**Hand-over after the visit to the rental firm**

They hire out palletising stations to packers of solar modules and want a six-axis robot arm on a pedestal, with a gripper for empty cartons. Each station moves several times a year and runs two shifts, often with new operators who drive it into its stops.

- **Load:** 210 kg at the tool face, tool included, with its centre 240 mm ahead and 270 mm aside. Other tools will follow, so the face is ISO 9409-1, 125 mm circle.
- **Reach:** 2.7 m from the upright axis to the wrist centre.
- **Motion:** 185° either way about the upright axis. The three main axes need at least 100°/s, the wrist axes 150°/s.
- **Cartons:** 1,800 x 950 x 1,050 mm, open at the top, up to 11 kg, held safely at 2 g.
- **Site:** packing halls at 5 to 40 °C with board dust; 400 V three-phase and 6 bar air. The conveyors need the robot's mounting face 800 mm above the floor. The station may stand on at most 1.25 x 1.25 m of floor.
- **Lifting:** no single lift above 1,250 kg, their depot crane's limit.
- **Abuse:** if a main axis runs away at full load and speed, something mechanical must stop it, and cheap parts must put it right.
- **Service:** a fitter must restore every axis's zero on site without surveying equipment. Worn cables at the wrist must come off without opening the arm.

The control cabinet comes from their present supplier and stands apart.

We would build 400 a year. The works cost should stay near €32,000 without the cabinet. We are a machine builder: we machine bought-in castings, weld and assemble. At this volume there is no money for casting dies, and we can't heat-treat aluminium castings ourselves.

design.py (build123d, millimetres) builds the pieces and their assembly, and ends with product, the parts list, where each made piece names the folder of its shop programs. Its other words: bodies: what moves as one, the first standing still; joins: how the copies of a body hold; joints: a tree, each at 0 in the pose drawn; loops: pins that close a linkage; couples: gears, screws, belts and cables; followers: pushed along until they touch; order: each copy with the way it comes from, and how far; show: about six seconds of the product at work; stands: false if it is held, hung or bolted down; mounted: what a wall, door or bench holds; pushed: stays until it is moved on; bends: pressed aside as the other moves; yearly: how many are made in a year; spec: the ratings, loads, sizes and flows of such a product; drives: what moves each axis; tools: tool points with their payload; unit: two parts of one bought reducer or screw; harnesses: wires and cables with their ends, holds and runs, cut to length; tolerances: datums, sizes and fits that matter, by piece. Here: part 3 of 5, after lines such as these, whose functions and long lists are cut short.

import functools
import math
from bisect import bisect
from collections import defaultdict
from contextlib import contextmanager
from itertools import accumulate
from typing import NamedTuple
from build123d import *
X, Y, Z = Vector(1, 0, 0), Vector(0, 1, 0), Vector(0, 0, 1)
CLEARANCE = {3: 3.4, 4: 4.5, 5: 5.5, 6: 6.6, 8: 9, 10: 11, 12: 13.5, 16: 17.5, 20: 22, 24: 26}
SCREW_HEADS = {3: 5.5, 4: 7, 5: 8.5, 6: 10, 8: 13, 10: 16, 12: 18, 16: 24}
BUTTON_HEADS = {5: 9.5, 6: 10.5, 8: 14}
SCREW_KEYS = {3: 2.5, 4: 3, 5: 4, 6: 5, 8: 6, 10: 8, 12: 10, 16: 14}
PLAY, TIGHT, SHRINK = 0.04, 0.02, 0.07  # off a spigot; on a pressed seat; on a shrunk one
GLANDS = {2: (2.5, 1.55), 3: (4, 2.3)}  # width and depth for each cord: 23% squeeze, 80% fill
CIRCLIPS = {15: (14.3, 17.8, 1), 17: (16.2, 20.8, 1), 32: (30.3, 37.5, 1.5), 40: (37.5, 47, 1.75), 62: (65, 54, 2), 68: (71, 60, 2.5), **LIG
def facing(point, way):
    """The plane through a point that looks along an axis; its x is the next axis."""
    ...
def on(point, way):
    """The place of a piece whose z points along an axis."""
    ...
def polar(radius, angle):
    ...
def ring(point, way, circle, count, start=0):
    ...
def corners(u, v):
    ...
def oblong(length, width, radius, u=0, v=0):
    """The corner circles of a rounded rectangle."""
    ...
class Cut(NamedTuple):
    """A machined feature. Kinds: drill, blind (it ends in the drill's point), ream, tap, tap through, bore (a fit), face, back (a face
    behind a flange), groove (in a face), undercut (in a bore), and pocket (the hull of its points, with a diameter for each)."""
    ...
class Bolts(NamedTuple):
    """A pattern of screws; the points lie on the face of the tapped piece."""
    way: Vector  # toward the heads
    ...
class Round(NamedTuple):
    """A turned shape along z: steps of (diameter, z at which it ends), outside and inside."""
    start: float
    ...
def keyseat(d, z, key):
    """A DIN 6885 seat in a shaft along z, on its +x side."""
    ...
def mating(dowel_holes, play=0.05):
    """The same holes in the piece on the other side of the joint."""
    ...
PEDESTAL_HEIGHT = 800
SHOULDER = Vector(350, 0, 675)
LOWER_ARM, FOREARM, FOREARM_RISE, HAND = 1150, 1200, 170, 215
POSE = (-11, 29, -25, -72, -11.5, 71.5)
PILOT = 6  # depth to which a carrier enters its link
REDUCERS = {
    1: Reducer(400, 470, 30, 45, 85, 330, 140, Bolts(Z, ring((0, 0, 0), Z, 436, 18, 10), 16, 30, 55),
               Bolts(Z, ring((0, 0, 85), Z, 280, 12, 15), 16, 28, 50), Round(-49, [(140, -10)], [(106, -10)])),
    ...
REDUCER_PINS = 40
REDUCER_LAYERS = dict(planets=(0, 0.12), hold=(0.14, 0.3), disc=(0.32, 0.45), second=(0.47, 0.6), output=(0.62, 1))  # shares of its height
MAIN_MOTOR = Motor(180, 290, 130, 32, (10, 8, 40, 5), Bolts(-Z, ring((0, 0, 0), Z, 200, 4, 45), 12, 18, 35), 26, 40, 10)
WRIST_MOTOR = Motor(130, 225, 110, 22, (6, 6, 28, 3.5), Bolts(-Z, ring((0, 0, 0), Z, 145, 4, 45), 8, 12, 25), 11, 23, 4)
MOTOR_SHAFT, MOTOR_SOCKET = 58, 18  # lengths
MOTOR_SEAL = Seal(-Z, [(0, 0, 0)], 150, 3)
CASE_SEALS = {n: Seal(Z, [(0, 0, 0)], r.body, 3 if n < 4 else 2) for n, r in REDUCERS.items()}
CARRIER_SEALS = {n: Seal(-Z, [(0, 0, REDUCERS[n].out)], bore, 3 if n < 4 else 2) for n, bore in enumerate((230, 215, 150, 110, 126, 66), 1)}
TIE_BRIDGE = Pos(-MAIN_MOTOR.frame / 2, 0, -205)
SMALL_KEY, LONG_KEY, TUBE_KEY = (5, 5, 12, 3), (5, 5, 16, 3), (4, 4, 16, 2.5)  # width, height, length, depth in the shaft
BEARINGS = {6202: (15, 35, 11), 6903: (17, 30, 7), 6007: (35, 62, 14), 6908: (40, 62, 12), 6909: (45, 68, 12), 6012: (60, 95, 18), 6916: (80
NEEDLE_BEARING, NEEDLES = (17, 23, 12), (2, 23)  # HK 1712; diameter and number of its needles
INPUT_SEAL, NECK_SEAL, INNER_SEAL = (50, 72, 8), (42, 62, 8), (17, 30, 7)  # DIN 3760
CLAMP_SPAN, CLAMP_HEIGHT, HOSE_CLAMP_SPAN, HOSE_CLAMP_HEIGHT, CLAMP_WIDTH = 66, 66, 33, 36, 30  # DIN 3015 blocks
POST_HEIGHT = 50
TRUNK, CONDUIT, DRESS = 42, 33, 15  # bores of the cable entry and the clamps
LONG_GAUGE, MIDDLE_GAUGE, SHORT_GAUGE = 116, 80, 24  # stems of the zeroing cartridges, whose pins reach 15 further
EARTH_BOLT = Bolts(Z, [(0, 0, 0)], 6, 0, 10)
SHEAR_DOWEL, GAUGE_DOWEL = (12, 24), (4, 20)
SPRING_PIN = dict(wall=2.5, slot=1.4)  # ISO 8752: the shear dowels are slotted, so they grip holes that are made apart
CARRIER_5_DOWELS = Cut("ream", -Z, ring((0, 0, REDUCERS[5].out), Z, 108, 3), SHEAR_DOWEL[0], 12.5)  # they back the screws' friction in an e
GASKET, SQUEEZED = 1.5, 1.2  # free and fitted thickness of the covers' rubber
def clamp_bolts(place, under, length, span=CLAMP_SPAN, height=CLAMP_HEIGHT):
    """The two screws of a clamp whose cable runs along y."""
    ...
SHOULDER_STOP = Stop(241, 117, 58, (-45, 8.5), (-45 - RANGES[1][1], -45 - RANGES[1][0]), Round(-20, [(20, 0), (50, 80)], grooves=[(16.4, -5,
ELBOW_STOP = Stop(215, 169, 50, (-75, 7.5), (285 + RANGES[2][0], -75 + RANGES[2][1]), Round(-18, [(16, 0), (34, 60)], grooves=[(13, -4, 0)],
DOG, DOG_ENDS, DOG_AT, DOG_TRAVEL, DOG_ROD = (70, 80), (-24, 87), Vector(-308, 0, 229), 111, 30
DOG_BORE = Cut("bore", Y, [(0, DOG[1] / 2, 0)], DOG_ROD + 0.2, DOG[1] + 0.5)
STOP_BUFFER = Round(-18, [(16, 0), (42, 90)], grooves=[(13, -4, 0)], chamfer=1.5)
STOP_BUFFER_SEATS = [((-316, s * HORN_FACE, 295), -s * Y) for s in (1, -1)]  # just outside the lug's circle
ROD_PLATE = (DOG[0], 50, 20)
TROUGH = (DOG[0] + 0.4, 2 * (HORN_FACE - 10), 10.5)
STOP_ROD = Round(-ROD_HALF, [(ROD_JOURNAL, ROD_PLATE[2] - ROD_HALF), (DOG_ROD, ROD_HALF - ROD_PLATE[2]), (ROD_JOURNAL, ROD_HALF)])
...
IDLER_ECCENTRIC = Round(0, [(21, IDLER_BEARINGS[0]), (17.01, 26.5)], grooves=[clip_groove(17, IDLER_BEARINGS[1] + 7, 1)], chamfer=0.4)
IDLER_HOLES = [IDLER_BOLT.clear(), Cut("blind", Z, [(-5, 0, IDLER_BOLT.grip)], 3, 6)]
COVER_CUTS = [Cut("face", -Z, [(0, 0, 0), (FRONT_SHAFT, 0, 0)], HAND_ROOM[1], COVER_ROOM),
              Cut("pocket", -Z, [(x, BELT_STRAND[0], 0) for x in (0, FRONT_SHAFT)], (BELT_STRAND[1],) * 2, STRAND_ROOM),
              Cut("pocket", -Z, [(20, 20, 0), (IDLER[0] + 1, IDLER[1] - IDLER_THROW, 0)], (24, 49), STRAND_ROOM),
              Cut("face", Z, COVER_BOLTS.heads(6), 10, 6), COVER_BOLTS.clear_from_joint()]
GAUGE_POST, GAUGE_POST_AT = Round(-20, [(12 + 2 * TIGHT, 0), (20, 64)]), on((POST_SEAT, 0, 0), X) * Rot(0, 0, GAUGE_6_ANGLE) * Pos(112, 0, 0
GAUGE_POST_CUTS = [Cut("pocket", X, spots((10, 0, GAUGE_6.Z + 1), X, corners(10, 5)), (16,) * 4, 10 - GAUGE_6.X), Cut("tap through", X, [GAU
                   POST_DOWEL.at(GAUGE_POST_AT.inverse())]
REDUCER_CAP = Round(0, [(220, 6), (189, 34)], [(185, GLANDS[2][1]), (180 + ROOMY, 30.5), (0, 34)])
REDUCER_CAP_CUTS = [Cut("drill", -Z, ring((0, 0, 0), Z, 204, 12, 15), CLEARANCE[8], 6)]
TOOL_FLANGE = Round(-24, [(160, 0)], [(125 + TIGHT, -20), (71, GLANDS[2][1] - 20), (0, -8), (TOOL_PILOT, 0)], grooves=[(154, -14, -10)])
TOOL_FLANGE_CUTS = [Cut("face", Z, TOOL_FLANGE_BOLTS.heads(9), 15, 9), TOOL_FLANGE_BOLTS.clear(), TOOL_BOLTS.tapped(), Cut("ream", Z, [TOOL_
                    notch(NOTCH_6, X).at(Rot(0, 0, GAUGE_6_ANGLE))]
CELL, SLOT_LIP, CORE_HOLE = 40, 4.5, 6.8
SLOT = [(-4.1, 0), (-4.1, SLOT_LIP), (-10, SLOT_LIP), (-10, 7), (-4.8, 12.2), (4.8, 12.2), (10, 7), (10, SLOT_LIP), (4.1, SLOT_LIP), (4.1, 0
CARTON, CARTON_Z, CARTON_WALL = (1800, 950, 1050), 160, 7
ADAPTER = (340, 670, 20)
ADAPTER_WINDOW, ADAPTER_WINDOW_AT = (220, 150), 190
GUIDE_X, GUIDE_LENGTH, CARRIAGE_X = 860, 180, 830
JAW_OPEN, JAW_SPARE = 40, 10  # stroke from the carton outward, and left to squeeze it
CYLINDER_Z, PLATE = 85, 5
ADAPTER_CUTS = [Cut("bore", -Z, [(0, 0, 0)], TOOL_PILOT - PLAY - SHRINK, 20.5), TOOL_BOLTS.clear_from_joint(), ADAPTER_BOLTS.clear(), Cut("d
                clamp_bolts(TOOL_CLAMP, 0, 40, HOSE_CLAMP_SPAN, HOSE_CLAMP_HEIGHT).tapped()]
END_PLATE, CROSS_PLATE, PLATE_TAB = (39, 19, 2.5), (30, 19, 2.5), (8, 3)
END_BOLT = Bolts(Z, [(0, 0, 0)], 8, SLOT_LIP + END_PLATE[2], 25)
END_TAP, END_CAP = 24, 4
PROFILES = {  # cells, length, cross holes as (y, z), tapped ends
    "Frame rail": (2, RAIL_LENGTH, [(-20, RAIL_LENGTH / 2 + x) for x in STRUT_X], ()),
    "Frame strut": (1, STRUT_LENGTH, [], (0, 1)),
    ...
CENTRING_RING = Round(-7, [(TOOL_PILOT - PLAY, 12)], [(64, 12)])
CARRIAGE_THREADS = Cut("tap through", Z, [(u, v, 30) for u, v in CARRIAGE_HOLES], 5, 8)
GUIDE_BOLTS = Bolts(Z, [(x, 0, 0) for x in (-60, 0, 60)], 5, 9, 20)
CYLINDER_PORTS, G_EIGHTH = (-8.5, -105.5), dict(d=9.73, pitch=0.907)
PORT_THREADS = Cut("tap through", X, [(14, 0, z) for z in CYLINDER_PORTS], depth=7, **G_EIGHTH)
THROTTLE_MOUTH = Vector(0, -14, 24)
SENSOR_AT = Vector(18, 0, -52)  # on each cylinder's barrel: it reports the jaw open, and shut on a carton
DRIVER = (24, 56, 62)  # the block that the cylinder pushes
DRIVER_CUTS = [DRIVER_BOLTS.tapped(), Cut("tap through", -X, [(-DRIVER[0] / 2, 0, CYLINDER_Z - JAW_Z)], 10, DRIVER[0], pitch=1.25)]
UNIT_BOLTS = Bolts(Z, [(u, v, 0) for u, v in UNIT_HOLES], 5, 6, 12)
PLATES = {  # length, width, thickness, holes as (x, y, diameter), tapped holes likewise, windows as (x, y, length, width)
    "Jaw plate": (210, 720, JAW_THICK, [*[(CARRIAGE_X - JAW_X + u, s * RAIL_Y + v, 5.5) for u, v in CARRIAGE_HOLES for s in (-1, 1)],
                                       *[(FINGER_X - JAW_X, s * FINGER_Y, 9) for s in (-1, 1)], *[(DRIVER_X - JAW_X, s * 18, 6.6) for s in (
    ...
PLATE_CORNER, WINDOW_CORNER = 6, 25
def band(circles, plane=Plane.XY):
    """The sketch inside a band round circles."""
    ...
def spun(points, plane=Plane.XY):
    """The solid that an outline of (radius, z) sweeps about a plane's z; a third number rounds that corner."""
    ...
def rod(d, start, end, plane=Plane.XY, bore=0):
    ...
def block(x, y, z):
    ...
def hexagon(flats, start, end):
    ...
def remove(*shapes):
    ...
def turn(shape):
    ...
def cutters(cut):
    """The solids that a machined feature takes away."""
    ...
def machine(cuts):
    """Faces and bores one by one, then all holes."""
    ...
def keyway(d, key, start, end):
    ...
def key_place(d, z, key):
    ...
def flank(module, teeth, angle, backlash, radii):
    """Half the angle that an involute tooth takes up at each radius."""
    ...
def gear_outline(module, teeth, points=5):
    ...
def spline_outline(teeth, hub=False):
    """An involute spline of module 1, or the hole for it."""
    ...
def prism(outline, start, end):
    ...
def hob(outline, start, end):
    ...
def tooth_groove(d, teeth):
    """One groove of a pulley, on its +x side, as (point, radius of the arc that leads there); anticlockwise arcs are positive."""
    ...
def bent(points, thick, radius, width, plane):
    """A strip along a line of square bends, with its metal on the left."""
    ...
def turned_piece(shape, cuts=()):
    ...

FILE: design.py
BOX_HOLES = [(*DATA_INLET, 25.3), (*TOOL_INLET, 16.3), (*AIR_INLET, 16.3), (*EARTH_STUD, 8.4), *[(p[0], p[1], 4.5) for p in INLET_BOLTS.points],
             *[(BOARD_AT[0] + u, v, 4.2) for u, v in BOARD_HOLES]]
BOX_SEAM, BOX_RELIEF = BOX["thick"] + 0.2, BOX["thick"] + BOX["radius"] + 0.5  # from an outer corner to a wall's edge, and to a bend's end


def make_connector_box():
    """Its walls meet corner to corner, and are welded tight down to the floor."""
    t, r, deep = BOX["thick"], BOX["radius"], BOX["depth"]
    w, h = BOX["width"] / 2, BOX["height"] / 2
    with BuildPart() as part:
        for half, across, plane in ((w, h, Plane.XZ), (h, w, Plane.YZ)):
            add(bent([(-half, deep), (-half, 0), (half, 0), (half, deep)], t, r, 2 * (across - BOX_RELIEF), plane))
            with BuildSketch(plane), Locations(*[(s * (half - t / 2), BOX_RELIEF) for s in (1, -1)]):
                Rectangle(t, deep - BOX_RELIEF, align=(Align.CENTER, Align.MIN))
            extrude(amount=across - BOX_SEAM, both=True)
        extrude(band(oblong(*MOTOR_INLET_WINDOW, 3, *MOTOR_INLET)), t, dir=Z, mode=Mode.SUBTRACT)
        machine([Cut("drill", -Z, [(u, v, 0)], d, t) for u, v, d in BOX_HOLES])
    return part.part


def make_box_frame():
    return flat_plate("Box frame")


def make_box_gasket():
    return make_gasket(oblong(*BOX_BACK[:2], PLATE_CORNER), oblong(*BOX_OPENING, WINDOW_CORNER), BOX_BACK_BOLTS)


def make_box_back():
    return flat_plate("Box back")


def make_harness_bracket():
    with BuildPart() as part:
        add(bent([(0, BRACKET["leg"]), (0, 0), (BRACKET["foot"], 0)], BRACKET["thick"], BRACKET["radius"], BRACKET["width"], Plane.XZ))
        machine([BRACKET_BOLTS.clear(), clamp_bolts(BRACKET_CLAMP, 0, 65).tapped(BRACKET["thick"])])
    return part.part


POST_CUTS = [Cut("drill", Z, [(s * CLAMP_SPAN / 2, 0, POST_HEIGHT) for s in (-1, 1)], CLEARANCE[6], POST_HEIGHT)]


def make_clamp_post():
    with BuildPart() as part:
        Box(CLAMP_SPAN + 20, CLAMP_WIDTH, POST_HEIGHT, align=(Align.CENTER, Align.CENTER, Align.MIN))
        machine(POST_CUTS)
    return part.part


def flat_plate(name):
    length, width, thick, holes, tapped, windows = PLATES[name]
    with BuildPart() as part:
        with BuildSketch():
            RectangleRounded(length, width, PLATE_CORNER)
            for u, v, d in holes + tapped:
                with Locations((u, v)):
                    Circle(d / 2, mode=Mode.SUBTRACT)
            for u, v, *size in windows:
                with Locations((u, v)):
                    RectangleRounded(*size, WINDOW_CORNER, mode=Mode.SUBTRACT)
        extrude(amount=thick)
    return part.part


def make_belt_cover():
    return flat_plate("Belt cover")


def make_gasket(outline, opening, bolts):
    with BuildPart() as part:
        extrude(band(outline), GASKET, dir=Z)
        extrude(band(opening), GASKET, dir=Z, mode=Mode.SUBTRACT)
        machine([bolts.clear_from_joint()])
    return part.part


def make_belt_gasket():
    return make_gasket(oblong(*BELT_COVER[:2], PLATE_CORNER), oblong(*BELT_HATCH), BELT_COVER_BOLTS)


# ---- Main axes
def make_root_ring():
    outside, bore, thick = ROOT_RING
    with BuildPart() as part:
        with BuildSketch():
            Circle(outside / 2)
            Circle(bore / 2, mode=Mode.SUBTRACT)
        extrude(amount=thick)
        machine([ROOT_BOLTS.clear_from_joint()])
    return part.part


def make_cable_tube():
    return turned_piece(CABLE_TUBE, [TUBE_BOLTS.clear()])


def make_tube_liner():
    return turned_piece(TUBE_LINER)


def make_motor_pinion():
    with BuildPart() as part:
        turn(PINION_BLANK)
        hob(gear_outline(**PINION), 0, PINION_BLANK.outer[0][1])
        keyway(MAIN_MOTOR.shaft, MAIN_MOTOR.key, 0, PINION_BLANK.outer[-1][1])
        machine([PINION_SET_SCREW])
    return part.part


def make_shoulder_buffer():
    return turned_piece(SHOULDER_STOP.buffer)


def make_elbow_buffer():
    return turned_piece(ELBOW_STOP.buffer)


def make_stop_dog():
    with BuildPart() as part:
        with BuildSketch(Plane.XY.offset(DOG_ENDS[0])):
            Rectangle(*DOG)
        extrude(amount=DOG_ENDS[1] - DOG_ENDS[0])
        machine([DOG_BORE])
    return part.part


def make_stop_rod():
    return turned_piece(STOP_ROD)


def make_stop_buffer():
    return turned_piece(STOP_BUFFER)


def make_rod_plate():
    return flat_plate("Rod plate")


def make_stop_cover():
    return flat_plate("Stop cover")


# ---- Balancer
def make_drum():
    with BuildPart() as part:
        add(rod(DRUM, 0, DRUM_LENGTH, bore=DRUM - 2 * DRUM_SHEET))
        machine(DRUM_CUTS)
    return part.part


def drum_cap(bore, cuts):
    r, t = bore / 2, DRUM_SHEET
    with BuildPart() as part:
        add(spun([(CAP_HOLE / 2, 0), (r, 0, CAP_CORNER), (r, CAP_DEPTH), (r + t, CAP_DEPTH), (r + t, -t, CAP_CORNER + t), (CAP_HOLE / 2, -t)]))
        machine(cuts)
    return part.part

def make_front_cap():
    return drum_cap(FRONT_CAP_BORE, FRONT_CAP_CUTS)


def make_rear_cap():
    return drum_cap(REAR_CAP_BORE, CAP_CUTS)


def make_barrel():
    return turned_piece(BARREL)


def make_end_plug():
    return turned_piece(END_PLUG, END_PLUG_CUTS)


def make_yoke():
    return turned_piece(YOKE, YOKE_CUTS)


def make_cylinder_head():
    with BuildPart() as part:
        extrude(band(oblong(*HEAD[:2], 20)), HEAD[2], dir=Z)
        machine(HEAD_CUTS)
    return part.part


def make_rod_bush():
    return turned_piece(ROD_BUSH)


def make_piston():
    return turned_piece(PISTON, [PISTON_THREAD, PISTON_KEY_HOLES])


def make_piston_rod():
    return turned_piece(PISTON_ROD)


def make_rod_eye():
    with BuildPart() as part:
        extrude(band(EYE), EYE_THICK, dir=Z)
        machine(EYE_CUTS)
    return part.part


def make_outer_trunnion():
    return turned_piece(OUTER_PIN, [TRUNNION_BOLTS.clear()])


def make_inner_trunnion():
    return turned_piece(INNER_PIN, [TRUNNION_BOLTS.clear()])


def make_eye_pin():
    return turned_piece(EYE_PIN, [TRUNNION_BOLTS.clear()])


# ---- Wrist drive
def pulley(shape, teeth, key, *holes):
    d, width = shape.outer[0]
    groove = [((d, 0), 0), *tooth_groove(d, teeth), ((d, 0), 0)]
    with BuildSketch() as gap:
        with BuildLine():
            for (a, _), (b, radius) in zip(groove, groove[1:]):
                RadiusArc(a, b, -radius) if radius else Line(a, b)
        make_face()
    with BuildPart() as part:
        turn(shape)
        with BuildSketch(), PolarLocations(0, teeth, 180 / teeth):
            add(gap.sketch)
        extrude(amount=width, dir=Z, mode=Mode.SUBTRACT)
        machine(holes)
        keyway(shape.bore[-1][0], key, 0, shape.outer[-1][1])
    return part.part


def make_motor_pulley_4():
    return pulley(MOTOR_PULLEYS[4], SMALL_PULLEY_TEETH, WRIST_MOTOR.key, PULLEY_SET_SCREW)


def make_motor_pulley_5():
    return pulley(MOTOR_PULLEYS[5], SMALL_PULLEY_TEETH, WRIST_MOTOR.key, PULLEY_SET_SCREW)


def make_pulley_4():
    return pulley(PULLEY_4, LARGE_PULLEY_TEETH, TUBE_KEY, PULLER_THREADS)


def make_pulley_5():
    return pulley(PULLEY_5, LARGE_PULLEY_TEETH, TUBE_KEY, PULLER_THREADS)


def make_hand_pulley():
    return pulley(HAND_PULLEY, HAND_PULLEY_TEETH, LONG_KEY)


def keyseats(name):
    return [keyseat(*seat) for seat in SHAFT_KEYS[name]]


def splined_tube(name, shape, teeth):
    with BuildPart() as part:
        turn(shape)
        remove(prism(spline_outline(teeth, hub=True), shape.recesses[0][2], shape.outer[-1][1]))
        machine(keyseats(name))
    return part.part


def make_drive_shaft_4():
    return splined_tube("Drive shaft 4", SHAFT_4, SPLINE_4)


def make_drive_shaft_5():
    return splined_tube("Drive shaft 5", SHAFT_5, SPLINE_5)


def make_drive_shaft_6():
    return turned_piece(SHAFT_6, keyseats("Drive shaft 6"))


def make_coupling():
    (motor_d, step), (shaft_d, end) = COUPLING.bore
    with BuildPart() as part:
        turn(COUPLING)
        keyway(motor_d, WRIST_MOTOR.key, COUPLING.start, step)
        keyway(shaft_d, LONG_KEY, step, end)
        machine([COUPLING_SET_SCREW])
    return part.part


def make_wrist_tube():
    with BuildPart() as part:
        turn(WRIST_TUBE)
        hob(spline_outline(SPLINE_5), WRIST_TUBE.outer[0][1], SPLINE_RELIEF[1])
        machine(keyseats("Wrist tube"))
    return part.part


def make_neck_sleeve():
    return turned_piece(NECK_SLEEVE)


def make_journal():
    return turned_piece(JOURNAL, JOURNAL_CUTS)


def make_front_sleeve():
    return turned_piece(FRONT_SLEEVE)


def make_cross_shaft():
    return turned_piece(CROSS_SHAFT, [*keyseats("Cross shaft"), keyseat(*PULLEY_KEY), PULLEY_BOLT.tapped()])


def flange_disc(bore):
    d, thick = PULLEY_FLANGE
    with BuildPart() as part:
        with BuildSketch():
            Circle(d / 2)
            Circle(bore / 2, mode=Mode.SUBTRACT)
        extrude(amount=thick)
    return part.part


def make_pulley_flange():
    return flange_disc(CLEARANCE[PULLEY_BOLT.d])


def make_back_flange():
    return flange_disc(HAND_PULLEY.bore[0][0] + 0.3)


def make_idler_roller():
    return turned_piece(IDLER_ROLLER)


def make_idler_eccentric():
    return turned_piece(IDLER_ECCENTRIC, IDLER_HOLES)


def make_wrist_cover():
    with BuildPart() as part:
        extrude(band(COVER), COVER_THICK, dir=Z)
        fillet(part.faces().sort_by(Axis.Z)[-1].edges(), COVER_EDGE)
        machine([*COVER_CUTS, HAND_CLAMP_THREADS])
    return part.part


def make_wrist_gasket():
    return make_gasket(COVER, [(u, v, d / 2) for (u, v, _), d in zip(COVER, HAND_ROOM)], COVER_BOLTS)


def make_reducer_cap():
    return turned_piece(REDUCER_CAP, REDUCER_CAP_CUTS)


def make_tool_flange():
    return turned_piece(TOOL_FLANGE, TOOL_FLANGE_CUTS)


# ---- Zeroing of the wrist
def make_gauge_strap():
    return flat_plate("Gauge strap")


def make_gauge_holder():
    with BuildPart() as part:
        Box(*HOLDER, align=(Align.CENTER, Align.CENTER, Align.MIN))
        machine(HOLDER_CUTS)
    return part.part


def make_gauge_post():
    return turned_piece(GAUGE_POST, GAUGE_POST_CUTS)


# ---- Gripper
def profile_cores(cells):
    return [(0, CELL * (k - (cells - 1) / 2)) for k in range(cells)]


def profile_outline(cells):
    """The outline of a profile that is one cell wide and one or two deep."""
    points = []
    for turn_by, across, along in ((0, cells, 1), (90, 1, cells), (180, cells, 1), (270, 1, cells)):
        edge = [(1.5 - CELL * along / 2, 0), *[(u + middle, v) for _, middle in profile_cores(along) for u, v in SLOT], (CELL * along / 2 - 1.5, 0)]
        points += [tuple(Vector(u, v - CELL * across / 2).rotate(Axis.Z, turn_by))[:2] for u, v in edge]
    return points


def profile_voids(cells):
    """A void in each corner, and one between the cores."""
    voids = [[(u + a, v + b) for a, b in corners(2.5, 2.5)] for u, v in corners(CELL / 2 - 5, cells * CELL / 2 - 5)]
    return voids + [[(17, -7), (17, 7), (10, 7), (4, 13), (-4, 13), (-10, 7), (-17, 7), (-17, -7), (-10, -7), (-4, -13), (4, -13), (10, -7)]] * (cells - 1)


def profile_cuts(name):
    cells, length, holes, ends = PROFILES[name]
    return [*[Cut("drill", X, [(CELL / 2, y, z)], CLEARANCE[8], CELL) for y, z in holes],
            *[Cut("tap through", Z if end else -Z, [(u, v, end * length) for u, v in profile_cores(cells)], 8, END_TAP, CORE_HOLE) for end in ends]]


def profile_bar(name):
    cells, length = PROFILES[name][:2]
    with BuildPart() as part:
        with BuildSketch():
            Polygon(*profile_outline(cells), align=None)
            for void in profile_voids(cells):
                Polygon(*void, align=None, mode=Mode.SUBTRACT)
            with Locations(*profile_cores(cells)):
                Circle(CORE_HOLE / 2, mode=Mode.SUBTRACT)
        extrude(amount=length)
        machine(profile_cuts(name))
    return part.part


def make_frame_rail():
    return profile_bar("Frame rail")


def make_frame_strut():
    return profile_bar("Frame strut")


def make_cup_rail():
    return profile_bar("Cup rail")


def make_finger():
    return profile_bar("Finger")


def make_jaw_post():
    return profile_bar("Jaw post")


def make_jaw_plate():
    return flat_plate("Jaw plate")


def make_cup_plate():
    return flat_plate("Cup plate")


def make_cylinder_plate():
    return flat_plate("Cylinder plate")


def make_valve_plate():
    return flat_plate("Valve plate")


def adapter_blank():
    with BuildPart() as part:
        with BuildSketch():
            RectangleRounded(*ADAPTER[:2], 15)
            with Locations((0, ADAPTER_WINDOW_AT), (0, -ADAPTER_WINDOW_AT)):
                RectangleRounded(*ADAPTER_WINDOW, WINDOW_CORNER, mode=Mode.SUBTRACT)
        extrude(amount=ADAPTER[2])
    return part.part


def make_adapter_plate():
    with BuildPart() as part:
        add(adapter_blank())
        machine(ADAPTER_CUTS)
    return part.part


def make_centring_ring():
    return turned_piece(CENTRING_RING)


def make_jaw_driver():
    with BuildPart() as part:
        Box(*DRIVER, align=(Align.CENTER, Align.CENTER, Align.MAX))
        machine(DRIVER_CUTS)
    return part.part


# ---- Bought servomotors
def joined(*solids, less=()):
    with BuildPart() as part:
        for solid in solids:
            add(solid)
        if less:
            remove(*less)
    return part.part


def motor_stations(m):
    """Where each part of a motor lies along its shaft."""
    at = lambda share: -round(m.length * share)
    return dict(seal=(-7, 0), front=(-26, -10), stator=(at(0.6), -32), rear=(at(0.63) - 16, at(0.63)), brake=(at(0.86), at(0.72)), resolver=(at(0.96), at(0.88)))


def motor_sockets(m):
    """The mouths of the power and the resolver socket."""
    return [Vector(m.frame * 0.2, s * 22, -m.length - MOTOR_SOCKET) for s in (1, -1)]


def make_motor_housing(m):
    a, at = m.frame, motor_stations(m)
    with BuildPart() as part:
        with BuildSketch():
            Rectangle(a, a)
            Rectangle(1.28 * a, 1.28 * a, rotation=45, mode=Mode.INTERSECT)
        extrude(amount=at["resolver"][1])
        for point in m.bolts.points:  # room for the screws
            reach = Vector(point) * 1.3
            extrude(band([(point.X, point.Y, m.bolts.d + 1), (reach.X, reach.Y, 0.19 * a)], Plane.XY.offset(-m.bolts.grip)), m.length, dir=-Z, mode=Mode.SUBTRACT)
        for z in (at["stator"][1], at["stator"][0], at["brake"][0] + 14):  # seams of the end shields
            remove(block((-a, a), (-a, a), (z - 1.5, z)).cut(block((1 - a / 2, a / 2 - 1), (1 - a / 2, a / 2 - 1), (z - 2, z + 1))))
        add(spun([(0, -m.length), (0.44 * a, -m.length, 6), (0.46 * a, at["resolver"][1]), (0, at["resolver"][1])]))
        add(rod(m.spigot - PLAY, 0, 3.5))
        for mouth, d in zip(motor_sockets(m), (m.plug + 4, 21)):
            add(rod(d, 0, MOTOR_SOCKET, Plane(mouth)))
        remove(rod(0.84 * a, *at["stator"]), rod(0.72 * a, *at["brake"]), rod(0.4 * a, at["resolver"][0], at["brake"][0]))
        remove(rod(m.shaft + 30, at["brake"][1], at["front"][1]), rod(m.shaft + 18, at["front"][1], 4))
        machine([m.bolts.clear()])
        if m is MAIN_MOTOR:
            add(TIE_BRIDGE * block((-7, 1), (-5, 5), (-12, 12)))
            remove(TIE_BRIDGE * block((-4, 0), (-6, 6), (-6, 6)))
    return part.part


def make_motor_rotor(m):
    at = motor_stations(m)
    return joined(turned_piece(Round(at["resolver"][0] + 2, [(m.shaft + 3, 0), (m.shaft - TIGHT / 2, MOTOR_SHAFT)])),
                  rod(0.5 * m.frame - 1.5, at["stator"][0] + 14, at["stator"][1] - 14),
                  key_place(m.shaft, MOTOR_SHAFT - 3 - m.key[2] / 2, m.key) * make_key(m.key))


def make_motor_stator(m):
    start, end = motor_stations(m)["stator"]
    return turned_piece(Round(start, [(0.76 * m.frame, start + 14), (0.84 * m.frame, end - 14), (0.76 * m.frame, end)], [(0.5 * m.frame, end)], chamfer=3))


def make_motor_bearing(m):
    return rod(m.shaft + 30, 0, 16, bore=m.shaft + 3 + PLAY)


def make_motor_brake(m):
    start, end = motor_stations(m)["brake"]
    return turned_piece(Round(start, [(0.72 * m.frame, end)], [(m.shaft + 3.2, end)], grooves=[(0.6 * m.frame, end - 10, end - 5)]))


def make_motor_resolver(m):
    return rod(0.4 * m.frame, *motor_stations(m)["resolver"], bore=m.shaft + 4)


def make_motor_seal(m):
    return make_lip_seal(m.shaft + 3, m.shaft + 18, 7)


# ---- Bought cycloidal reducers
def layer(r, name):
    return tuple(round(share * (r.back + r.out) - r.back, 1) for share in REDUCER_LAYERS[name])


def pin_circle(r):
    return round(r.carrier + 0.6 * (r.body - r.carrier))


def crank_circle(r):
    """Diameter of the circle of the three cranks, and of their planet wheels."""
    planet = round(pin_circle(r) / 2 - 2 - r.sun / 2)
    return r.sun + planet + 0.6, planet


def crank_places(r):
    return [Pos(p) for p in ring((0, 0, 0), Z, crank_circle(r)[0], 3)]


def carrier_posts(r, start, end, play=0):
    return [rod(0.27 * r.carrier + play, start, end, Plane(p)) for p in ring((0, 0, 0), Z, 0.72 * r.carrier, 3, 60)]


def main_bearing_width(r):
    return layer(r, "hold")[1] - layer(r, "hold")[0]


def seal_seat(r):
    return layer(r, "output")[0] + main_bearing_width(r) + 1, r.out - PILOT - 1


def thrust_collar(r, play=0):
    """It keeps the input gear in the carrier."""
    middle = sum(layer(r, "hold")) / 2
    return rod(r.sun + 8 + 2 * play, middle - 2 - play, middle + 2 + play, bore=r.sun - 2)


def make_reducer_case(r):
    pins = layer(r, "hold")[1], layer(r, "output")[0]
    with BuildPart() as part:
        turn(Round(-r.back, [(r.body - PLAY, 0), (r.flange, r.thick), (r.body - PLAY, seal_seat(r)[1])], [(pin_circle(r), seal_seat(r)[1])], chamfer=1))
        pin = rod(r.body / 32, *pins)
        add([Pos(p) * pin for p in ring((0, 0, 0), Z, pin_circle(r), REDUCER_PINS, 4.5)])
        machine([r.case_bolts._replace(grip=r.thick).clear()])
        if r is REDUCERS[5]:  # driven from the output side, so a spider bears the input's tail
            with BuildSketch(Plane.XY.offset(r.gear.start)):
                Circle(20)
                with PolarLocations(r.body / 4 - 1, 3):
                    Rectangle(r.body / 2 - 2, 20)
                Circle((r.gear.outer[0][0] + PLAY) / 2, mode=Mode.SUBTRACT)
            extrude(amount=3)
            add(rod(r.body - 1, r.gear.start, 1 - r.back, bore=pin_circle(r)))
    return part.part


def make_reducer_carrier(r):
    hold, output, through = layer(r, "hold"), layer(r, "output"), r.output_bolts.way.Z < 0
    with BuildPart() as part:
        add([rod(r.carrier - PLAY, *hold), *carrier_posts(r, hold[1], output[0])])
        turn(Round(output[0], [(r.carrier - PLAY, r.out)] + [(84 - PLAY, r.out + 5)] * through))
        remove(rod(r.sun + 0.1, -r.back, output[0]), rod(max(r.sun + 0.1, 54), output[0], r.out + 5))
        remove(thrust_collar(r, 0.1))
        if r is REDUCERS[4]:
            remove(rod(INPUT_SEAL[1], r.out - INPUT_SEAL[2] - 1, r.out))
        remove(*[place * rod(0.1 * r.carrier, hold[0], output[0] + 6) for place in crank_places(r)])
        machine([r.output_bolts.clear(), mating(CARRIER_5_DOWELS)] if through else [r.output_bolts.tapped()])
    return part.part


def make_reducer_disc(r):
    """The lobes stand just clear of the pins"""
    lobes, throw = REDUCER_PINS - 1, r.body / 130
    mean = pin_circle(r) / 2 - r.body / 64 - throw - 0.5
    thick = layer(r, "disc")[1] - layer(r, "disc")[0]
    with BuildPart() as part:
        with BuildSketch():
            with BuildLine():
                for k in range(2 * lobes):
                    ThreePointArc(*[polar(mean + lift, 180 * (k + step) / lobes) for step, lift in ((0, 0), (0.5, throw * (-1) ** k), (1, 0))])
            make_face()
        extrude(amount=thick)
        remove(rod(r.sun + 0.6, 0, thick), *carrier_posts(r, 0, thick, 1), *[place * rod(0.16 * r.carrier, 0, thick) for place in crank_places(r)])
    return part.part


def make_reducer_crank(r):
    journal = 0.1 * r.carrier
    return turned_piece(Round(0.5 - r.back, [(crank_circle(r)[1], layer(r, "planets")[1]), (journal, layer(r, "disc")[0]),
                                             (0.16 * r.carrier, layer(r, "second")[1]), (journal, layer(r, "output")[0] + 6)]))


def make_reducer_bearing(r):
    return rod(pin_circle(r), 0, main_bearing_width(r), bore=r.carrier + PLAY)


def make_reducer_seal(r):
    return make_lip_seal(r.carrier, pin_circle(r), min(seal_seat(r)[1] - seal_seat(r)[0] - 1, 12))


def make_reducer_input(n):
    r = REDUCERS[n]
    with BuildPart() as part:
        turn(r.gear)
        add(thrust_collar(r))
        if n == 1:
            add(prism(gear_outline(PINION["module"], CENTRE_WHEEL_TEETH, 3), -71, -49))
            remove(rod(r.gear.bore[0][0], -72, -48))
        elif n in (2, 3):
            keyway(MAIN_MOTOR.shaft, MAIN_MOTOR.key, r.gear.start, r.gear.bore[0][1])
        elif n == 4:
            add(prism(spline_outline(SPLINE_4), -70, -40))
            remove(rod(r.gear.bore[0][0], -71, -39))
        else:
            machine([seat._replace(d=(seat.d[0] - TIGHT,) * 2) for seat in keyseats(f"Reducer {n} input")])
    return part.part


# ---- Other bought parts
def make_screw(d, length):
    return joined(spun([(0, -length), (0.42 * d, -length), (d / 2, 0.08 * d - length), (d / 2, 0), (SCREW_HEADS[d] / 2, 0),
                        (SCREW_HEADS[d] / 2, 0.9 * d), (SCREW_HEADS[d] / 2 - 0.1 * d, d), (0, d)]), less=[hexagon(SCREW_KEYS[d], 0.45 * d, d)])


def make_waisted_screw():
    bolts = WRIST_MOTOR.bolts
    return joined(make_screw(bolts.d, bolts.length), less=[rod(bolts.d + 1, -bolts.grip, 0, bore=CLEARANCE[bolts.d] - 2 * BELT_SLIDE)])


def make_button_screw(d, length):
    r, height = BUTTON_HEADS[d] / 2, 0.55 * d
    outline = [(0, -length), (d / 2, -length), (d / 2, 0), (r, 0), (r, 0.15 * height), (0.76 * r, 0.73 * height, 0.6 * d), (0.4 * r, height), (0, height)]
    return joined(spun(outline), less=[hexagon(SCREW_KEYS[d] - 1, 0.3 * height, height)])


def make_set_screw(d, length):
    return joined(turned_piece(Round(-length, [(d, 0)], chamfer=0.6)), less=[hexagon(d / 2, -d / 2, 0)])


def make_base_bolt():
    return joined(rod(24, -BASE_BOLTS.length, 0), hexagon(36, 0, 15))


def make_nut(d, flats, height):
    return joined(hexagon(flats, 0, height), less=[rod(d, 0, height)])


def make_anchor():
    """Stud, washer and nut, as far as they stand above the floor."""
    return joined(rod(20, -FOOT_THICK, 30), rod(37, 0, 3), hexagon(30, 3, 21))


def make_dowel(d, length):
    return turned_piece(Round(0, [(d + TIGHT, length)], chamfer=min(d / 10, 1)))


def make_spring_pin(d, length):
    with BuildPart() as part:
        turn(Round(0, [(d + TIGHT, length)], [(d - 2 * SPRING_PIN["wall"], length)], chamfer=0.8))
        remove(block((-SPRING_PIN["slot"] / 2, SPRING_PIN["slot"] / 2), (0, d), (0, length)))
    return part.part


def make_flat_dowel():
    """Its flats take up the error in the distance between the two pins."""
    return joined(make_dowel(16, 30), less=[block((-9, 9), y, (15, 30)) for y in ((-9, -6), (6, 9))])


def make_key(key):
    with BuildPart() as part:
        with BuildSketch():
            SlotOverall(key[2], key[0])
        extrude(amount=key[1])
    return part.part


def make_bearing_ring(number, outer):
    """The row of balls is one ring, on the inner race"""
    bore, outside, width = BEARINGS[number]
    between, ball = bore + 0.32 * (outside - bore), 0.27 * (outside - bore)
    with BuildPart() as part:
        turn(Round(0, [(outside if outer else between, width)], [(between + 0.1 if outer else bore, width)], chamfer=0.2))
        with Locations((0, 0, width / 2)):
            Torus((bore + outside) / 4, ball / 2 + 0.05 * outer, mode=Mode.SUBTRACT if outer else Mode.ADD)
    return part.part


def make_needle_cup():
    bore, outside, width = NEEDLE_BEARING
    return turned_piece(Round(0, [(outside, width)], [(bore + 0.8, width)], recesses=[(bore + 2 * NEEDLES[0], 1, width - 1)], chamfer=0.3))


def make_needle_cage():
    (bore, _, width), (d, count) = NEEDLE_BEARING, NEEDLES
    return joined(rod(bore + 1.5 * d, 1.1, width - 1.1, bore=bore + 0.6 * d), [rod(d - TIGHT, 1.7, width - 1.7, Plane(p)) for p in ring((0, 0, 0), Z, bore + d, count)])


def make_pivot_ring(outer):
    half = PIVOT["outer" if outer else "inner"] / 2
    with BuildPart() as part:
        turn(Round(-half, [(PIVOT["outside"], half)], [(PIVOT["bore"], half)]))
        Sphere((PIVOT["sphere"] + 0.1 * outer) / 2, mode=Mode.SUBTRACT if outer else Mode.INTERSECT)
    return part.part


def make_u_cup(bore, outside, height):
    """Drawn free: both lips stand out by 0.4."""
    a, b = bore / 2, outside / 2
    return spun([(a + 0.1, 0), (b - 0.1, 0), (b - 0.1, height / 2), (b + 0.4, height - 0.8), (b - 1, height), ((a + b) / 2, height / 2),
                 (a + 1, height), (a - 0.4, height - 0.8), (a + 0.1, height / 2)])


def make_buffer_seal():
    """Slide ring and energiser as one, drawn free"""
    d, start, end = PISTON.grooves[1]
    r, width = BARREL.bore[0][0] / 2, end - start - 0.2
    return spun([(d / 2 - 0.4, 0, 1.5), (r - 0.6, 0), (r + 0.3, width - 1), (r - 0.6, width - 1), (r - 0.6, width), (d / 2 - 0.4, width, 1.5)])


def make_bonded_seal(d):
    bore, outside = BONDED_SEALS[d]
    return rod(outside, 0, BONDED_THICK, bore=bore)


def make_lip_seal(shaft, outside, width):
    r, wall = shaft / 2, (outside - shaft) / 8
    return spun([(r + wall, 0), (outside / 2, 0), (outside / 2, width), (outside / 2 - wall, width), (outside / 2 - wall, 0.3 * width),
                 (r + 2 * wall, 0.3 * width), (r + 1.5 * wall, 0.85 * width), (r, 0.85 * width), (r, 0.6 * width)])


def make_shaft_seal(shaft, outside, width):
    """Drawn free: the lip is smaller than its shaft, and the rubber case larger than its bore."""
    return make_lip_seal(shaft - 0.8, outside + 0.2, width)


def make_circlip(d):
    *edges, thick = CIRCLIPS[d]
    return joined(rod(max(edges), 0, thick, bore=min(edges)), less=[block((0, d), (-d / 12, d / 12), (0, thick))])


def make_o_ring(bore, cord):
    """Stretched by 0.4, as it lies in its groove."""
    with BuildPart() as part:
        Torus((bore + 0.4 + cord) / 2, cord / 2)
    return part.part


def make_mitre_gear(mitre, key, hand):
    """The apex of the pitch cone is the origin; hand is 1 for a right-hand spiral and -1 for its mate."""
    module, outline = mitre
    cone, back_teeth = module * MITRE_TEETH / math.sqrt(2), MITRE_TEETH * math.sqrt(2)
    half = [Vector(polar(r, 180 / back_teeth - a)) - X * cone for r, a in flank(module, back_teeth, 20, 0.16, [cone + module * k for k in (-1.25, 0, 1.3)])]
    sections = []
    for share in (0.66, 0.79, 0.92, 1.05):
        twist = hand * math.degrees(math.sqrt(2) * math.tan(math.radians(SPIRAL)) * math.log(share))
        back_cone = Plane(origin=(X + Z).normalized() * cone * share, x_dir=X - Z, z_dir=X + Z)
        with BuildSketch(Plane(Rot(0, 0, twist) * back_cone.location)) as section:
            with BuildLine():
                left, right = (ThreePointArc(*[(share * p.X, s * share * p.Y) for p in half]) for s in (1, -1))
                Line(left @ 0, right @ 0)
                Line(left @ 1, right @ 1)
            make_face()
        sections.append(section.sketch.wire())
    gap = Solid.make_loft(sections)
    with BuildPart() as part:
        add(spun(outline))
        with PolarLocations(0, MITRE_TEETH, 180 / MITRE_TEETH):
            remove(gap)
        keyway(2 * outline[0][0], key, 0, outline[-1][1])
    return part.part


def belt(wheels, width, back):
    """Round wheels (u, v, radius); one with a negative radius runs on its back. Its teeth are left off"""
    with BuildPart() as part:
        extrude(band([(u, v, r + back * (r > 0)) for u, v, r in wheels]), width, dir=Z)
        extrude(band([(u, v, r - back * (r < 0)) for u, v, r in wheels]), width, dir=Z, mode=Mode.SUBTRACT)
    return part.part


def make_forearm_belt():
    return belt([(0, 0, LARGE_RIM[0][0] / 2), (math.hypot(*BELT_MOTOR), 0, SMALL_RIM[0][0] / 2)], BELT_WIDTH, BELT_BACK)


def make_hand_belt():
    return belt([*[(x, 0, HAND_PULLEY.outer[0][0] / 2) for x in (0, FRONT_SHAFT)], (*IDLER, -IDLER_ROLLER.outer[0][0] / 2)], *HAND_BELT)


def make_shim(d):
    return rod(SHIMS[d], 0, SHIM, bore=d + 0.1)


def make_clamp(bore, span=CLAMP_SPAN, height=CLAMP_HEIGHT):
    """Both halves as one"""
    bolts = clamp_bolts(Location(), 0, 0, span, height)
    with BuildPart() as part:
        with BuildSketch():
            RectangleRounded(span + 18, CLAMP_WIDTH, 4)
        extrude(amount=height)
        remove(rod(bore, -CLAMP_WIDTH, CLAMP_WIDTH, facing((0, 0, height / 2), Y)))
        machine([Cut("face", Z, bolts.heads(7), 11, 7), bolts.clear()])
    return part.part


def make_plug(d, length):
    return joined(rod(d, -length, 0), rod(d + 5, 0, 3), less=[hexagon(d / 2, -4, 3)])


def make_neck_buffer():
    return spun([(0, 0), (10, 0), (10, 9, 2.5), (0, 9)])


def make_tie_rod():
    return turned_piece(Round(-355, [(12, 0)]))


def make_standoff():
    """Blind, so that the box stays tight."""
    return joined(rod(4.2, 0, 10), less=[rod(3, 2, 10)])

def make_gauge_cartridge(stem, threaded):
    return joined(rod(10, -stem, 0), rod(12, -threaded, 0), hexagon(17, 0, 6), spun([(0, 6), (8, 6), (8, 22, 2), (0, 22)]))


def make_accumulator():
    r, length = ACCUMULATOR[0] / 2, ACCUMULATOR[1]
    shell = lambda wall: spun([(0, 22 + wall), (r - wall, 22 + wall, 46 - wall), (r - wall, 22 + length - wall, 46 - wall), (0, 22 + length - wall)])
    return joined(shell(0), rod(18, -14, 0), hexagon(32, 0, 26), rod(18, 20 + length, 34 + length), less=[shell(9), rod(8, -14, 35)])


def make_pressure_gauge():
    return joined(rod(12, -12, 0), hexagon(19, 0, 14), spun([(0, 14), (25, 14, 3), (25, 40, 2), (0, 40)]))


def make_filling_valve():
    return joined(rod(12, -12, 0), hexagon(19, 0, 10), rod(15, 10, 36))


def make_motor_inlet():
    bolts = INLET_BOLTS.at(Pos(-MOTOR_INLET[0], 0, 0))
    return joined(block((-22, 22), (-70, 70), (-5, 0)), block((-21, 21), (-58, 58), (-29, -5)), block((-17, 17), (-55, 55), (0, 12)),
                  less=[block((-17, 17), (-54, 54), (-29, -14)), *cutters(bolts.clear())])


def make_cable_entry():
    """Both halves as one, and one bore for its grommets, which have a hole for each core and cable"""
    with BuildPart() as part:
        extrude(band(oblong(*CABLE_ENTRY[:2], 8)), CABLE_ENTRY[2], dir=Z)
        remove(rod(TRUNK, 0, CABLE_ENTRY[2]))
        machine([ENTRY_BOLTS.clear()])
    return part.part


def make_inlet(d, bore):
    return joined(rod(d, -20, 12), hexagon(d + 5, -5, 0), less=[rod(bore, -20, -8)])


def make_slot_nut(d):
    with BuildPart() as part:
        with BuildSketch(Plane.YZ):
            Polygon((-6.75, 0), (-6.75, -4), (-4.6, -6.4), (4.6, -6.4), (6.75, -4), (6.75, 0), align=None)
        extrude(amount=11, both=True)
        add(block((-11, 11), (-3.9, 3.9), (0, 1.2)))
        remove(rod(d, -7, 2))
    return part.part


def make_slot_plate(size, tabs=False):
    (length, width, thick), (tab, reach) = size, PLATE_TAB
    with BuildPart() as part:
        with BuildSketch():
            RectangleRounded(length, width, 2)
            Circle(END_BOLT.d / 2 + 0.2, mode=Mode.SUBTRACT)
        extrude(amount=thick)
        if tabs:
            with BuildSketch(), GridLocations(length - thick, 0, 2, 1):
                Rectangle(thick, tab)
            extrude(amount=-SLOT_LIP - reach)
    return part.part


def make_end_cap(cells):
    """Its pegs are pushed into the profile's core holes."""
    with BuildPart() as part:
        with BuildSketch():
            RectangleRounded(CELL, CELL * cells, 3)
        extrude(amount=END_CAP)
        fillet(part.faces().sort_by(Axis.Z)[-1].edges(), 1.5)
        add([rod(CORE_HOLE + 4 * TIGHT, -10, 0, Plane(origin=(u, v, 0)), bore=4) for u, v in profile_cores(cells)])
    return part.part


def guide_section(play, length):
    with BuildPart() as part:
        with BuildSketch(Plane.YZ):
            half = [(10 + play, 0), (10 + play, 7), (7.3 + play, 9.7), (7.3 + play, 11.3), (10 + play, 14), (10 + play, 17.5 + play)]
            Polygon(*half, *[(-u, v) for u, v in half[::-1]], align=None)
        extrude(amount=length / 2, both=True)
    return part.part


def make_guide_rail():
    return joined(guide_section(0, GUIDE_LENGTH), less=[*cutters(GUIDE_BOLTS.clear()), *cutters(Cut("face", Z, GUIDE_BOLTS.heads(8.5), 9.5, 8.5))])


def make_guide_carriage():
    return joined(block((-25.2, 25.2), (-22, 22), (4.6, 30)), block((-38.7, 38.7), (-21, 21), (5, 29)), less=[guide_section(0.04, 80), *cutters(CARRIAGE_THREADS)])


def make_air_cylinder():
    with BuildPart() as part:
        turn(Round(-114, [(30, -97), (26.5, -17), (30, 0), (22, 22)], [(0, -97), (25, -17), (10.06, 22)]))
        machine([Cut("face", X, [Vector(p) + X for p in PORT_THREADS.points], 16, 1), PORT_THREADS])
    return part.part


def make_flow_control():
    """A hollow screw with the needle and its lock nut, and a push-in outlet that swivels on it."""
    u, v, top = THROTTLE_MOUTH
    outlet = Plane(origin=(u, v, 0))
    return joined(rod(G_EIGHTH["d"], -5.5, 0), rod(14, 0, 16), hexagon(13, 16, 21), hexagon(9, 21, 24), rod(5, 24, 27), rod(10, 27, 32),
                  block((-4, 4), (v, 0), (4, 12)), rod(12, 3, top, outlet), less=[rod(6, top - 14, top, outlet)])


def make_air_cylinder_rod():
    return turned_piece(Round(JAW_SPARE - 97, [(24.9, -17 - JAW_OPEN), (10, 50 + JAW_SPARE)]))


def make_cylinder_sensor():
    """With the band that clamps it to the barrel."""
    x, _, z = SENSOR_AT
    return joined(rod(28.5, z - 5, z + 5), block((12, x + 5), (-5, 5), (z - 15, z + 15)), less=[rod(26.5, z - 15, z + 15)])


def make_cup_fitting():
    return joined(rod(14, -24, 0), hexagon(19, 0, 6), rod(12, 6, 15), less=[rod(4, -24, 15)])


def make_suction_cup():
    top = CARTON_Z - 100 - PLATE
    outside = [(10, 6), (10, 17), (28, 27), (17, 37), (30, top)]
    return spun(outside + [(27, top), (13, 37), (23, 27), (6, 18), (6, 6)])


def make_rubber_buffer(d, height, stud, length):
    return joined(spun([(0, 0), (d / 2, 0), (d / 2, height, d / 8), (0, height)]), rod(stud, -length, 0))


def make_air_unit(slices, height):
    """Valves or ejectors side by side on a manifold."""
    pitch = 192 / slices
    return joined(block((-120, 120), (-45, 45), (0, 6)), block((-100, 100), (-45, 45), (6, 30)),
                  *[block((-95 + pitch * k, -97 + pitch * (k + 1)), (-38, 38), (30, height)) for k in range(slices)], less=cutters(UNIT_BOLTS.clear()))


def make_carton():
    """A sleeve of corrugated board, open at the top."""
    length, height, depth = CARTON
    return joined(block((-length / 2, length / 2), (-height / 2, height / 2), (0, depth)),
                  less=[block((CARTON_WALL - length / 2, length / 2 - CARTON_WALL), (CARTON_WALL - height / 2, height), (CARTON_WALL, depth - CARTON_WALL))])


def make_resolver_board():
    with BuildPart() as part:
        with BuildSketch():
            Rectangle(*BOARD)
            with Locations(*BOARD_HOLES):
                Circle(1.6, mode=Mode.SUBTRACT)
        extrude(amount=BOARD_THICK)
    return part.part


BASE = Pos(0, 0, PEDESTAL_HEIGHT) * Rot(0, 0, 180)
COLUMN = BASE * Rot(0, 0, POSE[0])
LOWER = COLUMN * Pos(SHOULDER) * Rot(0, POSE[1], 0)
UPPER = LOWER * Pos(ELBOW) * Rot(0, POSE[2], 0)
WRIST = UPPER * Pos(FOREARM, 0, FOREARM_RISE) * Rot(POSE[3], 0, 0)
SWING = WRIST * Rot(0, POSE[4], 0)
TOOL = SWING * Rot(POSE[5], 0, 0) * on((HAND, 0, 0), X)
SHAFTS, WRIST_SHAFTS = UPPER * on((0, 0, FOREARM_RISE), X), WRIST * on((-FOREARM, 0, 0), X)


def balancer_line(lean):
    """From the trunnions to the rod's eye."""
    return SHOULDER + LUG.rotate(Axis.Y, lean) + Y * TRUNNION.Y - TRUNNION


EYE_X = balancer_line(POSE[1]).length
BALANCER = COLUMN * Plane(origin=TRUNNION, x_dir=Y, z_dir=balancer_line(POSE[1])).location

# ---- Plan of assembly: each copy's place, body, joins and step
# Cap screws are class 12.9, the base bolts 8.8; all screws and set screws go in with medium thread locker.
PLACES, BODIES, JOINS, ORDER, PART = defaultdict(list), defaultdict(list), [], [[]], {}
HERE = Location()


def point(place, p=(0, 0, 0)):
    return [round(c, 3) for c in (place * Pos(p)).position]


def direction(place, way=Z):
    return [round(c, 6) for c in (place * Pos(way)).position - place.position]


def copy_of(piece, body, place):
    PLACES[piece].append(place)
    BODIES[body].append(name := f"{piece}-{len(PLACES[piece])}")
    return name


def step(names, place=HERE, way=None, travel=0):
    ORDER[-1].append({"put": names, **({"from": direction(place, way), "travel": travel} if travel else {})})


def fit(piece, body, place, way=None, travel=0, **joins):
    """Puts a copy, which comes from way in its own frame; press=, weld= and the like name what it is joined to."""
    name = copy_of(piece, body, place)
    step([name], place, way, travel)
    JOINS.extend([name, other, how] for how, others in joins.items() for other in ([others] if isinstance(others, str) else others))
    return name


@contextmanager
def group(name, place, way, travel):
    """What is built aside, and then put as one."""
    ORDER.append([])
    yield
    steps = ORDER.pop()
    ORDER[-1].append({"group": name, "steps": steps})
    step(["@" + name], place, way, travel)


def screws(body, place, bolts, piece=None):
    names = [copy_of(piece or bolts.piece(), body, place * on(head, bolts.way)) for head in bolts.heads()]
    step(names, place, bolts.way, bolts.length + 5)
    return names


def fed_sideways(body, place, bolts, piece=None):
    """Screws along z, each brought in from outside its circle."""
    for head in bolts.heads():
        path = [direction(place, Z * (bolts.length + 5)), direction(place, Vector(head.X, head.Y, 0))]
        ORDER[-1].append({"put": [copy_of(piece or bolts.piece(), body, place * Pos(head))], "path": path})


def slot_nuts(body, place, bolts, along, travel):
    """The nuts for screws into a profile, slid in from its end."""
    seats = [Plane(origin=Vector(p) - bolts.way * SLOT_LIP, x_dir=along, z_dir=bolts.way).location for p in bolts.points]
    step([copy_of(f"Slot nut M{bolts.d}", body, place * seat) for seat in seats], place, along, travel)


def bearing(number, place, way, travel, shaft, housing):
    """Both rings in one step; shaft and housing are (body, copy)."""
    rings = [copy_of(f"Bearing {number} {which}", body, place) for which, (body, _) in (("inner", shaft), ("outer", housing))]
    JOINS.extend([name, seat, "press"] for name, (_, seat) in zip(rings, (shaft, housing)))
    step(rings, place, way, travel)


def o_ring(body, place, seal):
    middle = Vector(seal.points[0]) - seal.way * GLANDS[seal.cord][1] / 2
    fit(f"O-ring {seal.bore}x{seal.cord}", body, place * on(middle, seal.way), Z, 35)


def spigot_ring(body, place, groove, way, travel):
    d, start, end = groove
    fit(f"O-ring {math.floor(d)}x2", body, place * Pos(0, 0, (start + end) / 2), way, travel)


def circlip(d, body, place, groove, way, holder, travel=15):
    fit(f"Circlip {d}", body, place * Pos(0, 0, groove[1] + 0.1 * (way.Z < 0)), way, travel, snap=holder)


def keys(shaft, body, place):
    """They sit tight in P9 seats. That of reducer 5 is first led along its shaft into the carrier."""
    for d, z, key in SHAFT_KEYS[shaft.rpartition("-")[0]]:
        seat, sunken = place * key_place(d, z, key), shaft.startswith("Reducer 5")
        fit(f"Key {key[0]}x{key[2]}", body, seat, Z, 0 if sunken else 10, press=shaft)
        if sunken:
            ORDER[-1][-1]["path"] = [direction(seat, Z * key[1]), direction(place, Z * 2 * key[2])]


def dowels(size, body, place, holes, *pressed):
    """Each stops 0.5 short of the floor of its hole."""
    for mouth in holes.points:
        fit("Dowel {}x{}".format(*size), body, place * on(mouth, holes.way) * Pos(0, 0, 0.5 - holes.depth), Z, size[1] + 5, press=pressed)


def spring_pins(body, place, holes, pressed):
    """On a ring, each with its slot in the line of the load."""
    for mouth in holes.points:
        at = Plane(mouth, x_dir=(mouth.X, mouth.Y, 0), z_dir=holes.way).location
        fit("Spring pin {}x{}".format(*SHEAR_DOWEL), body, place * at * Pos(0, 0, 0.5 - holes.depth), Z, SHEAR_DOWEL[1] + 5, press=pressed)


def mitre_gear(piece, body, place, shaft, shaft_place):
    r, back = (LARGE_MITRE if piece.startswith("Large") else SMALL_MITRE)[1][-1]
    fit(f"Shim {2 * r:g}", body, place * Pos(0, 0, back), -Z, 40)
    keys(shaft, body, shaft_place)
    PART["mitre", body] = fit(piece, body, place, -Z, 40, press=shaft)


def set_screw(body, place, m, hole):
    fit("Set screw", body, place * on((0, m.shaft / 2 - TIGHT / 2 + 6, hole.points[0][2]), Y), Z, 20)


def motor(n, body, place, rotor_turn=0, travel=0):
    size, m = ("Main", MAIN_MOTOR) if n < 4 else ("Wrist", WRIST_MOTOR)
    at = motor_stations(m)
    parts = [("housing", 0), ("stator", 0), ("brake", 0), ("resolver", 0), ("seal", at["seal"][0]), ("bearing", at["front"][0]), ("bearing", at["rear"][0])]
    names = [copy_of(f"{size} motor {part}", body, place * Pos(0, 0, z)) for part, z in parts]
    PART["motor", n], PART["stator", n], PART["place", n] = *names[:2], place
    PART["rotor", n] = copy_of(f"{size} motor rotor", f"rotor {n}", place * Rot(0, 0, rotor_turn))
    step([*names, PART["rotor", n]], place, -Z, travel)


def reducer(n, case, carrier, gear, way=None, travel=0):
    """case, carrier and gear are (body, place)."""
    r, name = REDUCERS[n], f"Reducer {n} "
    parts = [("case", case, HERE), ("seal", case, Pos(0, 0, seal_seat(r)[1] - 1) * Rot(180, 0, 0)), ("carrier", carrier, HERE), ("input", gear, HERE),
             *[("bearing", case, Pos(0, 0, layer(r, which)[0])) for which in ("hold", "output")],
             *[("disc", carrier, Pos(0, 0, layer(r, which)[0])) for which in ("disc", "second")],
             *[("crank", carrier, place) for place in crank_places(r)]]
    step([copy_of(name + part, body, frame * place) for part, (body, frame), place in parts], case[1], way, travel)


def clamp(name, body, place, piece="Conduit clamp", post=False, length=70):
    small = piece.startswith("Hose")
    span, height = (HOSE_CLAMP_SPAN, HOSE_CLAMP_HEIGHT) if small else (CLAMP_SPAN, CLAMP_HEIGHT)
    if post:
        fit("Clamp post", body, place, Z, 20)
    seat = place * Pos(0, 0, POST_HEIGHT * post)
    PART[name] = {"by": fit(piece, body, seat, Z, 20), "at": point(seat, (0, 0, height / 2)), "along": direction(seat, Y)}
    screws(body, place, clamp_bolts(HERE, POST_HEIGHT * post, 120 if post else 40 if small else length, span, height))


def screw_in(piece, body, frame, places):
    for at, way, *_ in places:
        fit(piece, body, frame * on(at, way), Z, 20)


def plan_pedestal():
    feet = [fit("Pedestal foot", "base", Rot(0, 0, 90 * k) * Pos(LEG_AT, LEG_AT, 0), Z, 30 * k) for k in range(4)]
    legs = [fit("Pedestal leg", "base", Rot(0, 0, 90 * k) * Pos(LEG_AT, LEG_AT, FOOT_THICK) * Rot(0, 0, 180), Z, 30, weld=feet[k]) for k in range(4)]
    beam = Plane(origin=(BEAM_LENGTH / 2, BEAM_AT, PEDESTAL_HEIGHT - PEDESTAL_TOP - TUBE / 2), x_dir=-Z, z_dir=-X).location
    beams = [fit("Pedestal beam", "base", Rot(0, 0, 90 * k) * beam, -X, 120, weld=[legs[k], legs[(k + 1) % 4]]) for k in range(4)]
    top = fit("Pedestal top", "base", BASE, Z, 30, weld=legs + beams)  # MAG fillet welds
    step([copy_of("Floor anchor", "base", Pos(x + u, y + v, FOOT_THICK)) for x, y in corners(LEG_AT, LEG_AT) for u, v in corners(ANCHOR_AT, ANCHOR_AT)], HERE, Z, 30)
    for piece, pin in zip(("Base dowel", "Flat dowel"), BASE_PINS):
        fit(piece, "base", BASE * Pos(pin) * Pos(0, 0, -15), Z, 30, press=top)


def plan_trailing_stop():
    middle = BASE * Pos(DOG_AT)
    with group("trailing stop", BASE, Z, 90):
        bar = fit("Stop rod", "base", middle * on((0, 0, 0), Y))
        fit("Stop dog", "dog", middle, Y, TROUGH[1])
        for s in (1, -1):
            fit("Rod plate", "base", middle * Plane(origin=Y * s * (TROUGH[1] / 2 - ROD_PLATE[2]), x_dir=X, z_dir=s * Y).location, Z, 30)
    for place in STOP_COVERS:
        fit("Stop cover", "base", BASE * place, Z, 20)
    screws("base", BASE, TROUGH_BOLTS)
    screw_in("Stop buffer", "base", BASE, STOP_BUFFER_SEATS)


def plan_base():
    fit("Base", "base", BASE)
    plan_trailing_stop()
    fit("Tube seal", "base", BASE * Pos(0, 0, 174), Z, 100, press="Base-1")
    o_ring("base", BASE * REDUCER_1, CARRIER_SEALS[1])
    screw_in("Oil plug", "base", BASE, [(BASE_DRAIN, -Z)])
    PART["base earth"], = screws("base", BASE * BASE_EARTH, EARTH_BOLT)


def plan_connector_box():
    box = BASE * BOX_AT
    inside = Pos(0, 0, BOX["thick"])
    with group("connector box", box, -Z, 200):
        fit("Connector box", "base", box)
        fit("Box frame", "base", box * Pos(0, 0, BOX["depth"]), Z, 20, weld="Connector box-1")  # TIG fillet weld all round
        for u, v in BOARD_HOLES:
            fit("Standoff", "base", box * Pos(BOARD_AT[0] + u, v, 0), -Z, 15, press="Connector box-1")
        fit("Motor inlet", "base", box * Pos(*MOTOR_INLET), -Z, 20)
        screws("base", box, INLET_BOLTS)
        step([copy_of("Nut M4", "base", box * Pos(p) * inside) for p in INLET_BOLTS.points], box, Z, 15)
        for piece, at, nut in (("Data inlet", DATA_INLET, "Inlet nut M25"), ("Tool inlet", TOOL_INLET, "Inlet nut M16"), ("Air inlet", AIR_INLET, "Inlet nut M16")):
            fit(piece, "base", box * Pos(*at), -Z, 20)
            fit(nut, "base", box * Pos(*at) * inside, Z, 20)
        PART["earth"], = screws("base", box, Bolts(Z, [(*EARTH_STUD, 0)], 8, BOX["thick"], 25))
        fit("Nut M8", "base", box * on((*EARTH_STUD, 0), -Z), Z, 30)
        fit("Resolver board", "base", box * Pos(BOARD_AT), Z, 120)
        screws("base", box * Pos(BOARD_AT), Bolts(Z, [(u, v, 0) for u, v in BOARD_HOLES], 3, BOARD_THICK, 8))
        back = box * BOX_BACK_AT
        fit("Box gasket", "base", back, Z, 20)
        fit("Box back", "base", back * Pos(0, 0, SQUEEZED), Z, 20)
        screws("base", back, BOX_BACK_BOLTS)
        entry = back * ENTRY_AT * Pos(0, 0, BOX_BACK_BOLTS.grip)
        PART["entry"] = {"by": fit("Cable entry", "base", entry, Z, 20), "at": point(entry, (0, 0, CABLE_ENTRY[2] / 2)), "along": direction(entry)}
        screws("base", entry, ENTRY_BOLTS)
    screws("base", BASE, BOX_BOLTS)


def plan_column():
    with group("column", COLUMN, Z, 150):
        fit("Column", "column", COLUMN)
        o_ring("column", COLUMN * REDUCER_1, CASE_SEALS[1])
        reducer(1, ("column", COLUMN * REDUCER_1), ("base", BASE * REDUCER_1), ("centre wheel", COLUMN * Rot(0, 0, MOTOR_1_ANGLE) * REDUCER_1), Z, 100)
        screws("column", COLUMN * REDUCER_1, REDUCERS[1].case_bolts)
    screws("base", BASE * REDUCER_1, REDUCERS[1].output_bolts)
    with group("cable tube", COLUMN, Z, 240):
        fit("Cable tube", "column", COLUMN * Pos(0, 0, DECK))
        spigot_ring("column", COLUMN * Pos(0, 0, DECK), CABLE_TUBE.grooves[0], -Z, 220)
    screws("column", COLUMN * Pos(0, 0, DECK), TUBE_BOLTS)
    fit("Tube liner", "column", COLUMN * Pos(0, 0, DECK), Z, 250, press="Cable tube-1")
    o_ring("column", COLUMN * MOTOR_1, MOTOR_SEAL)
    half_tooth = 180 / PINION["teeth"]
    with group("motor 1", COLUMN, Z, 100):
        motor(1, "column", COLUMN * MOTOR_1, half_tooth)
        pinion = COLUMN * MOTOR_1 * Rot(0, 0, half_tooth) * on((0, 0, MOTOR_SHAFT), -Z)
        fit("Motor pinion", "rotor 1", pinion, -Z, 60)
        set_screw("rotor 1", pinion, MAIN_MOTOR, PINION_SET_SCREW)
    screws("column", COLUMN * MOTOR_1, MAIN_MOTOR.bolts)
    screw_in("Oil plug", "column", COLUMN, COLUMN_PLUGS)
    fit("Middle cartridge", "column", COLUMN * Pos(GAUGE_1), Z, MIDDLE_GAUGE + 5)


def plan_buffers(piece, body, frame, stop):
    for s in (-1, 1):
        fit(piece, body, frame * stop.seat(s), Z, 25)


def plan_main_motor(n, body, place, rotor_turn):
    """Its keyed shaft slides into the reducer's input gear."""
    o_ring(body, place, MOTOR_SEAL)
    motor(n, body, place, rotor_turn, travel=160)
    screws(body, place, MAIN_MOTOR.bolts)
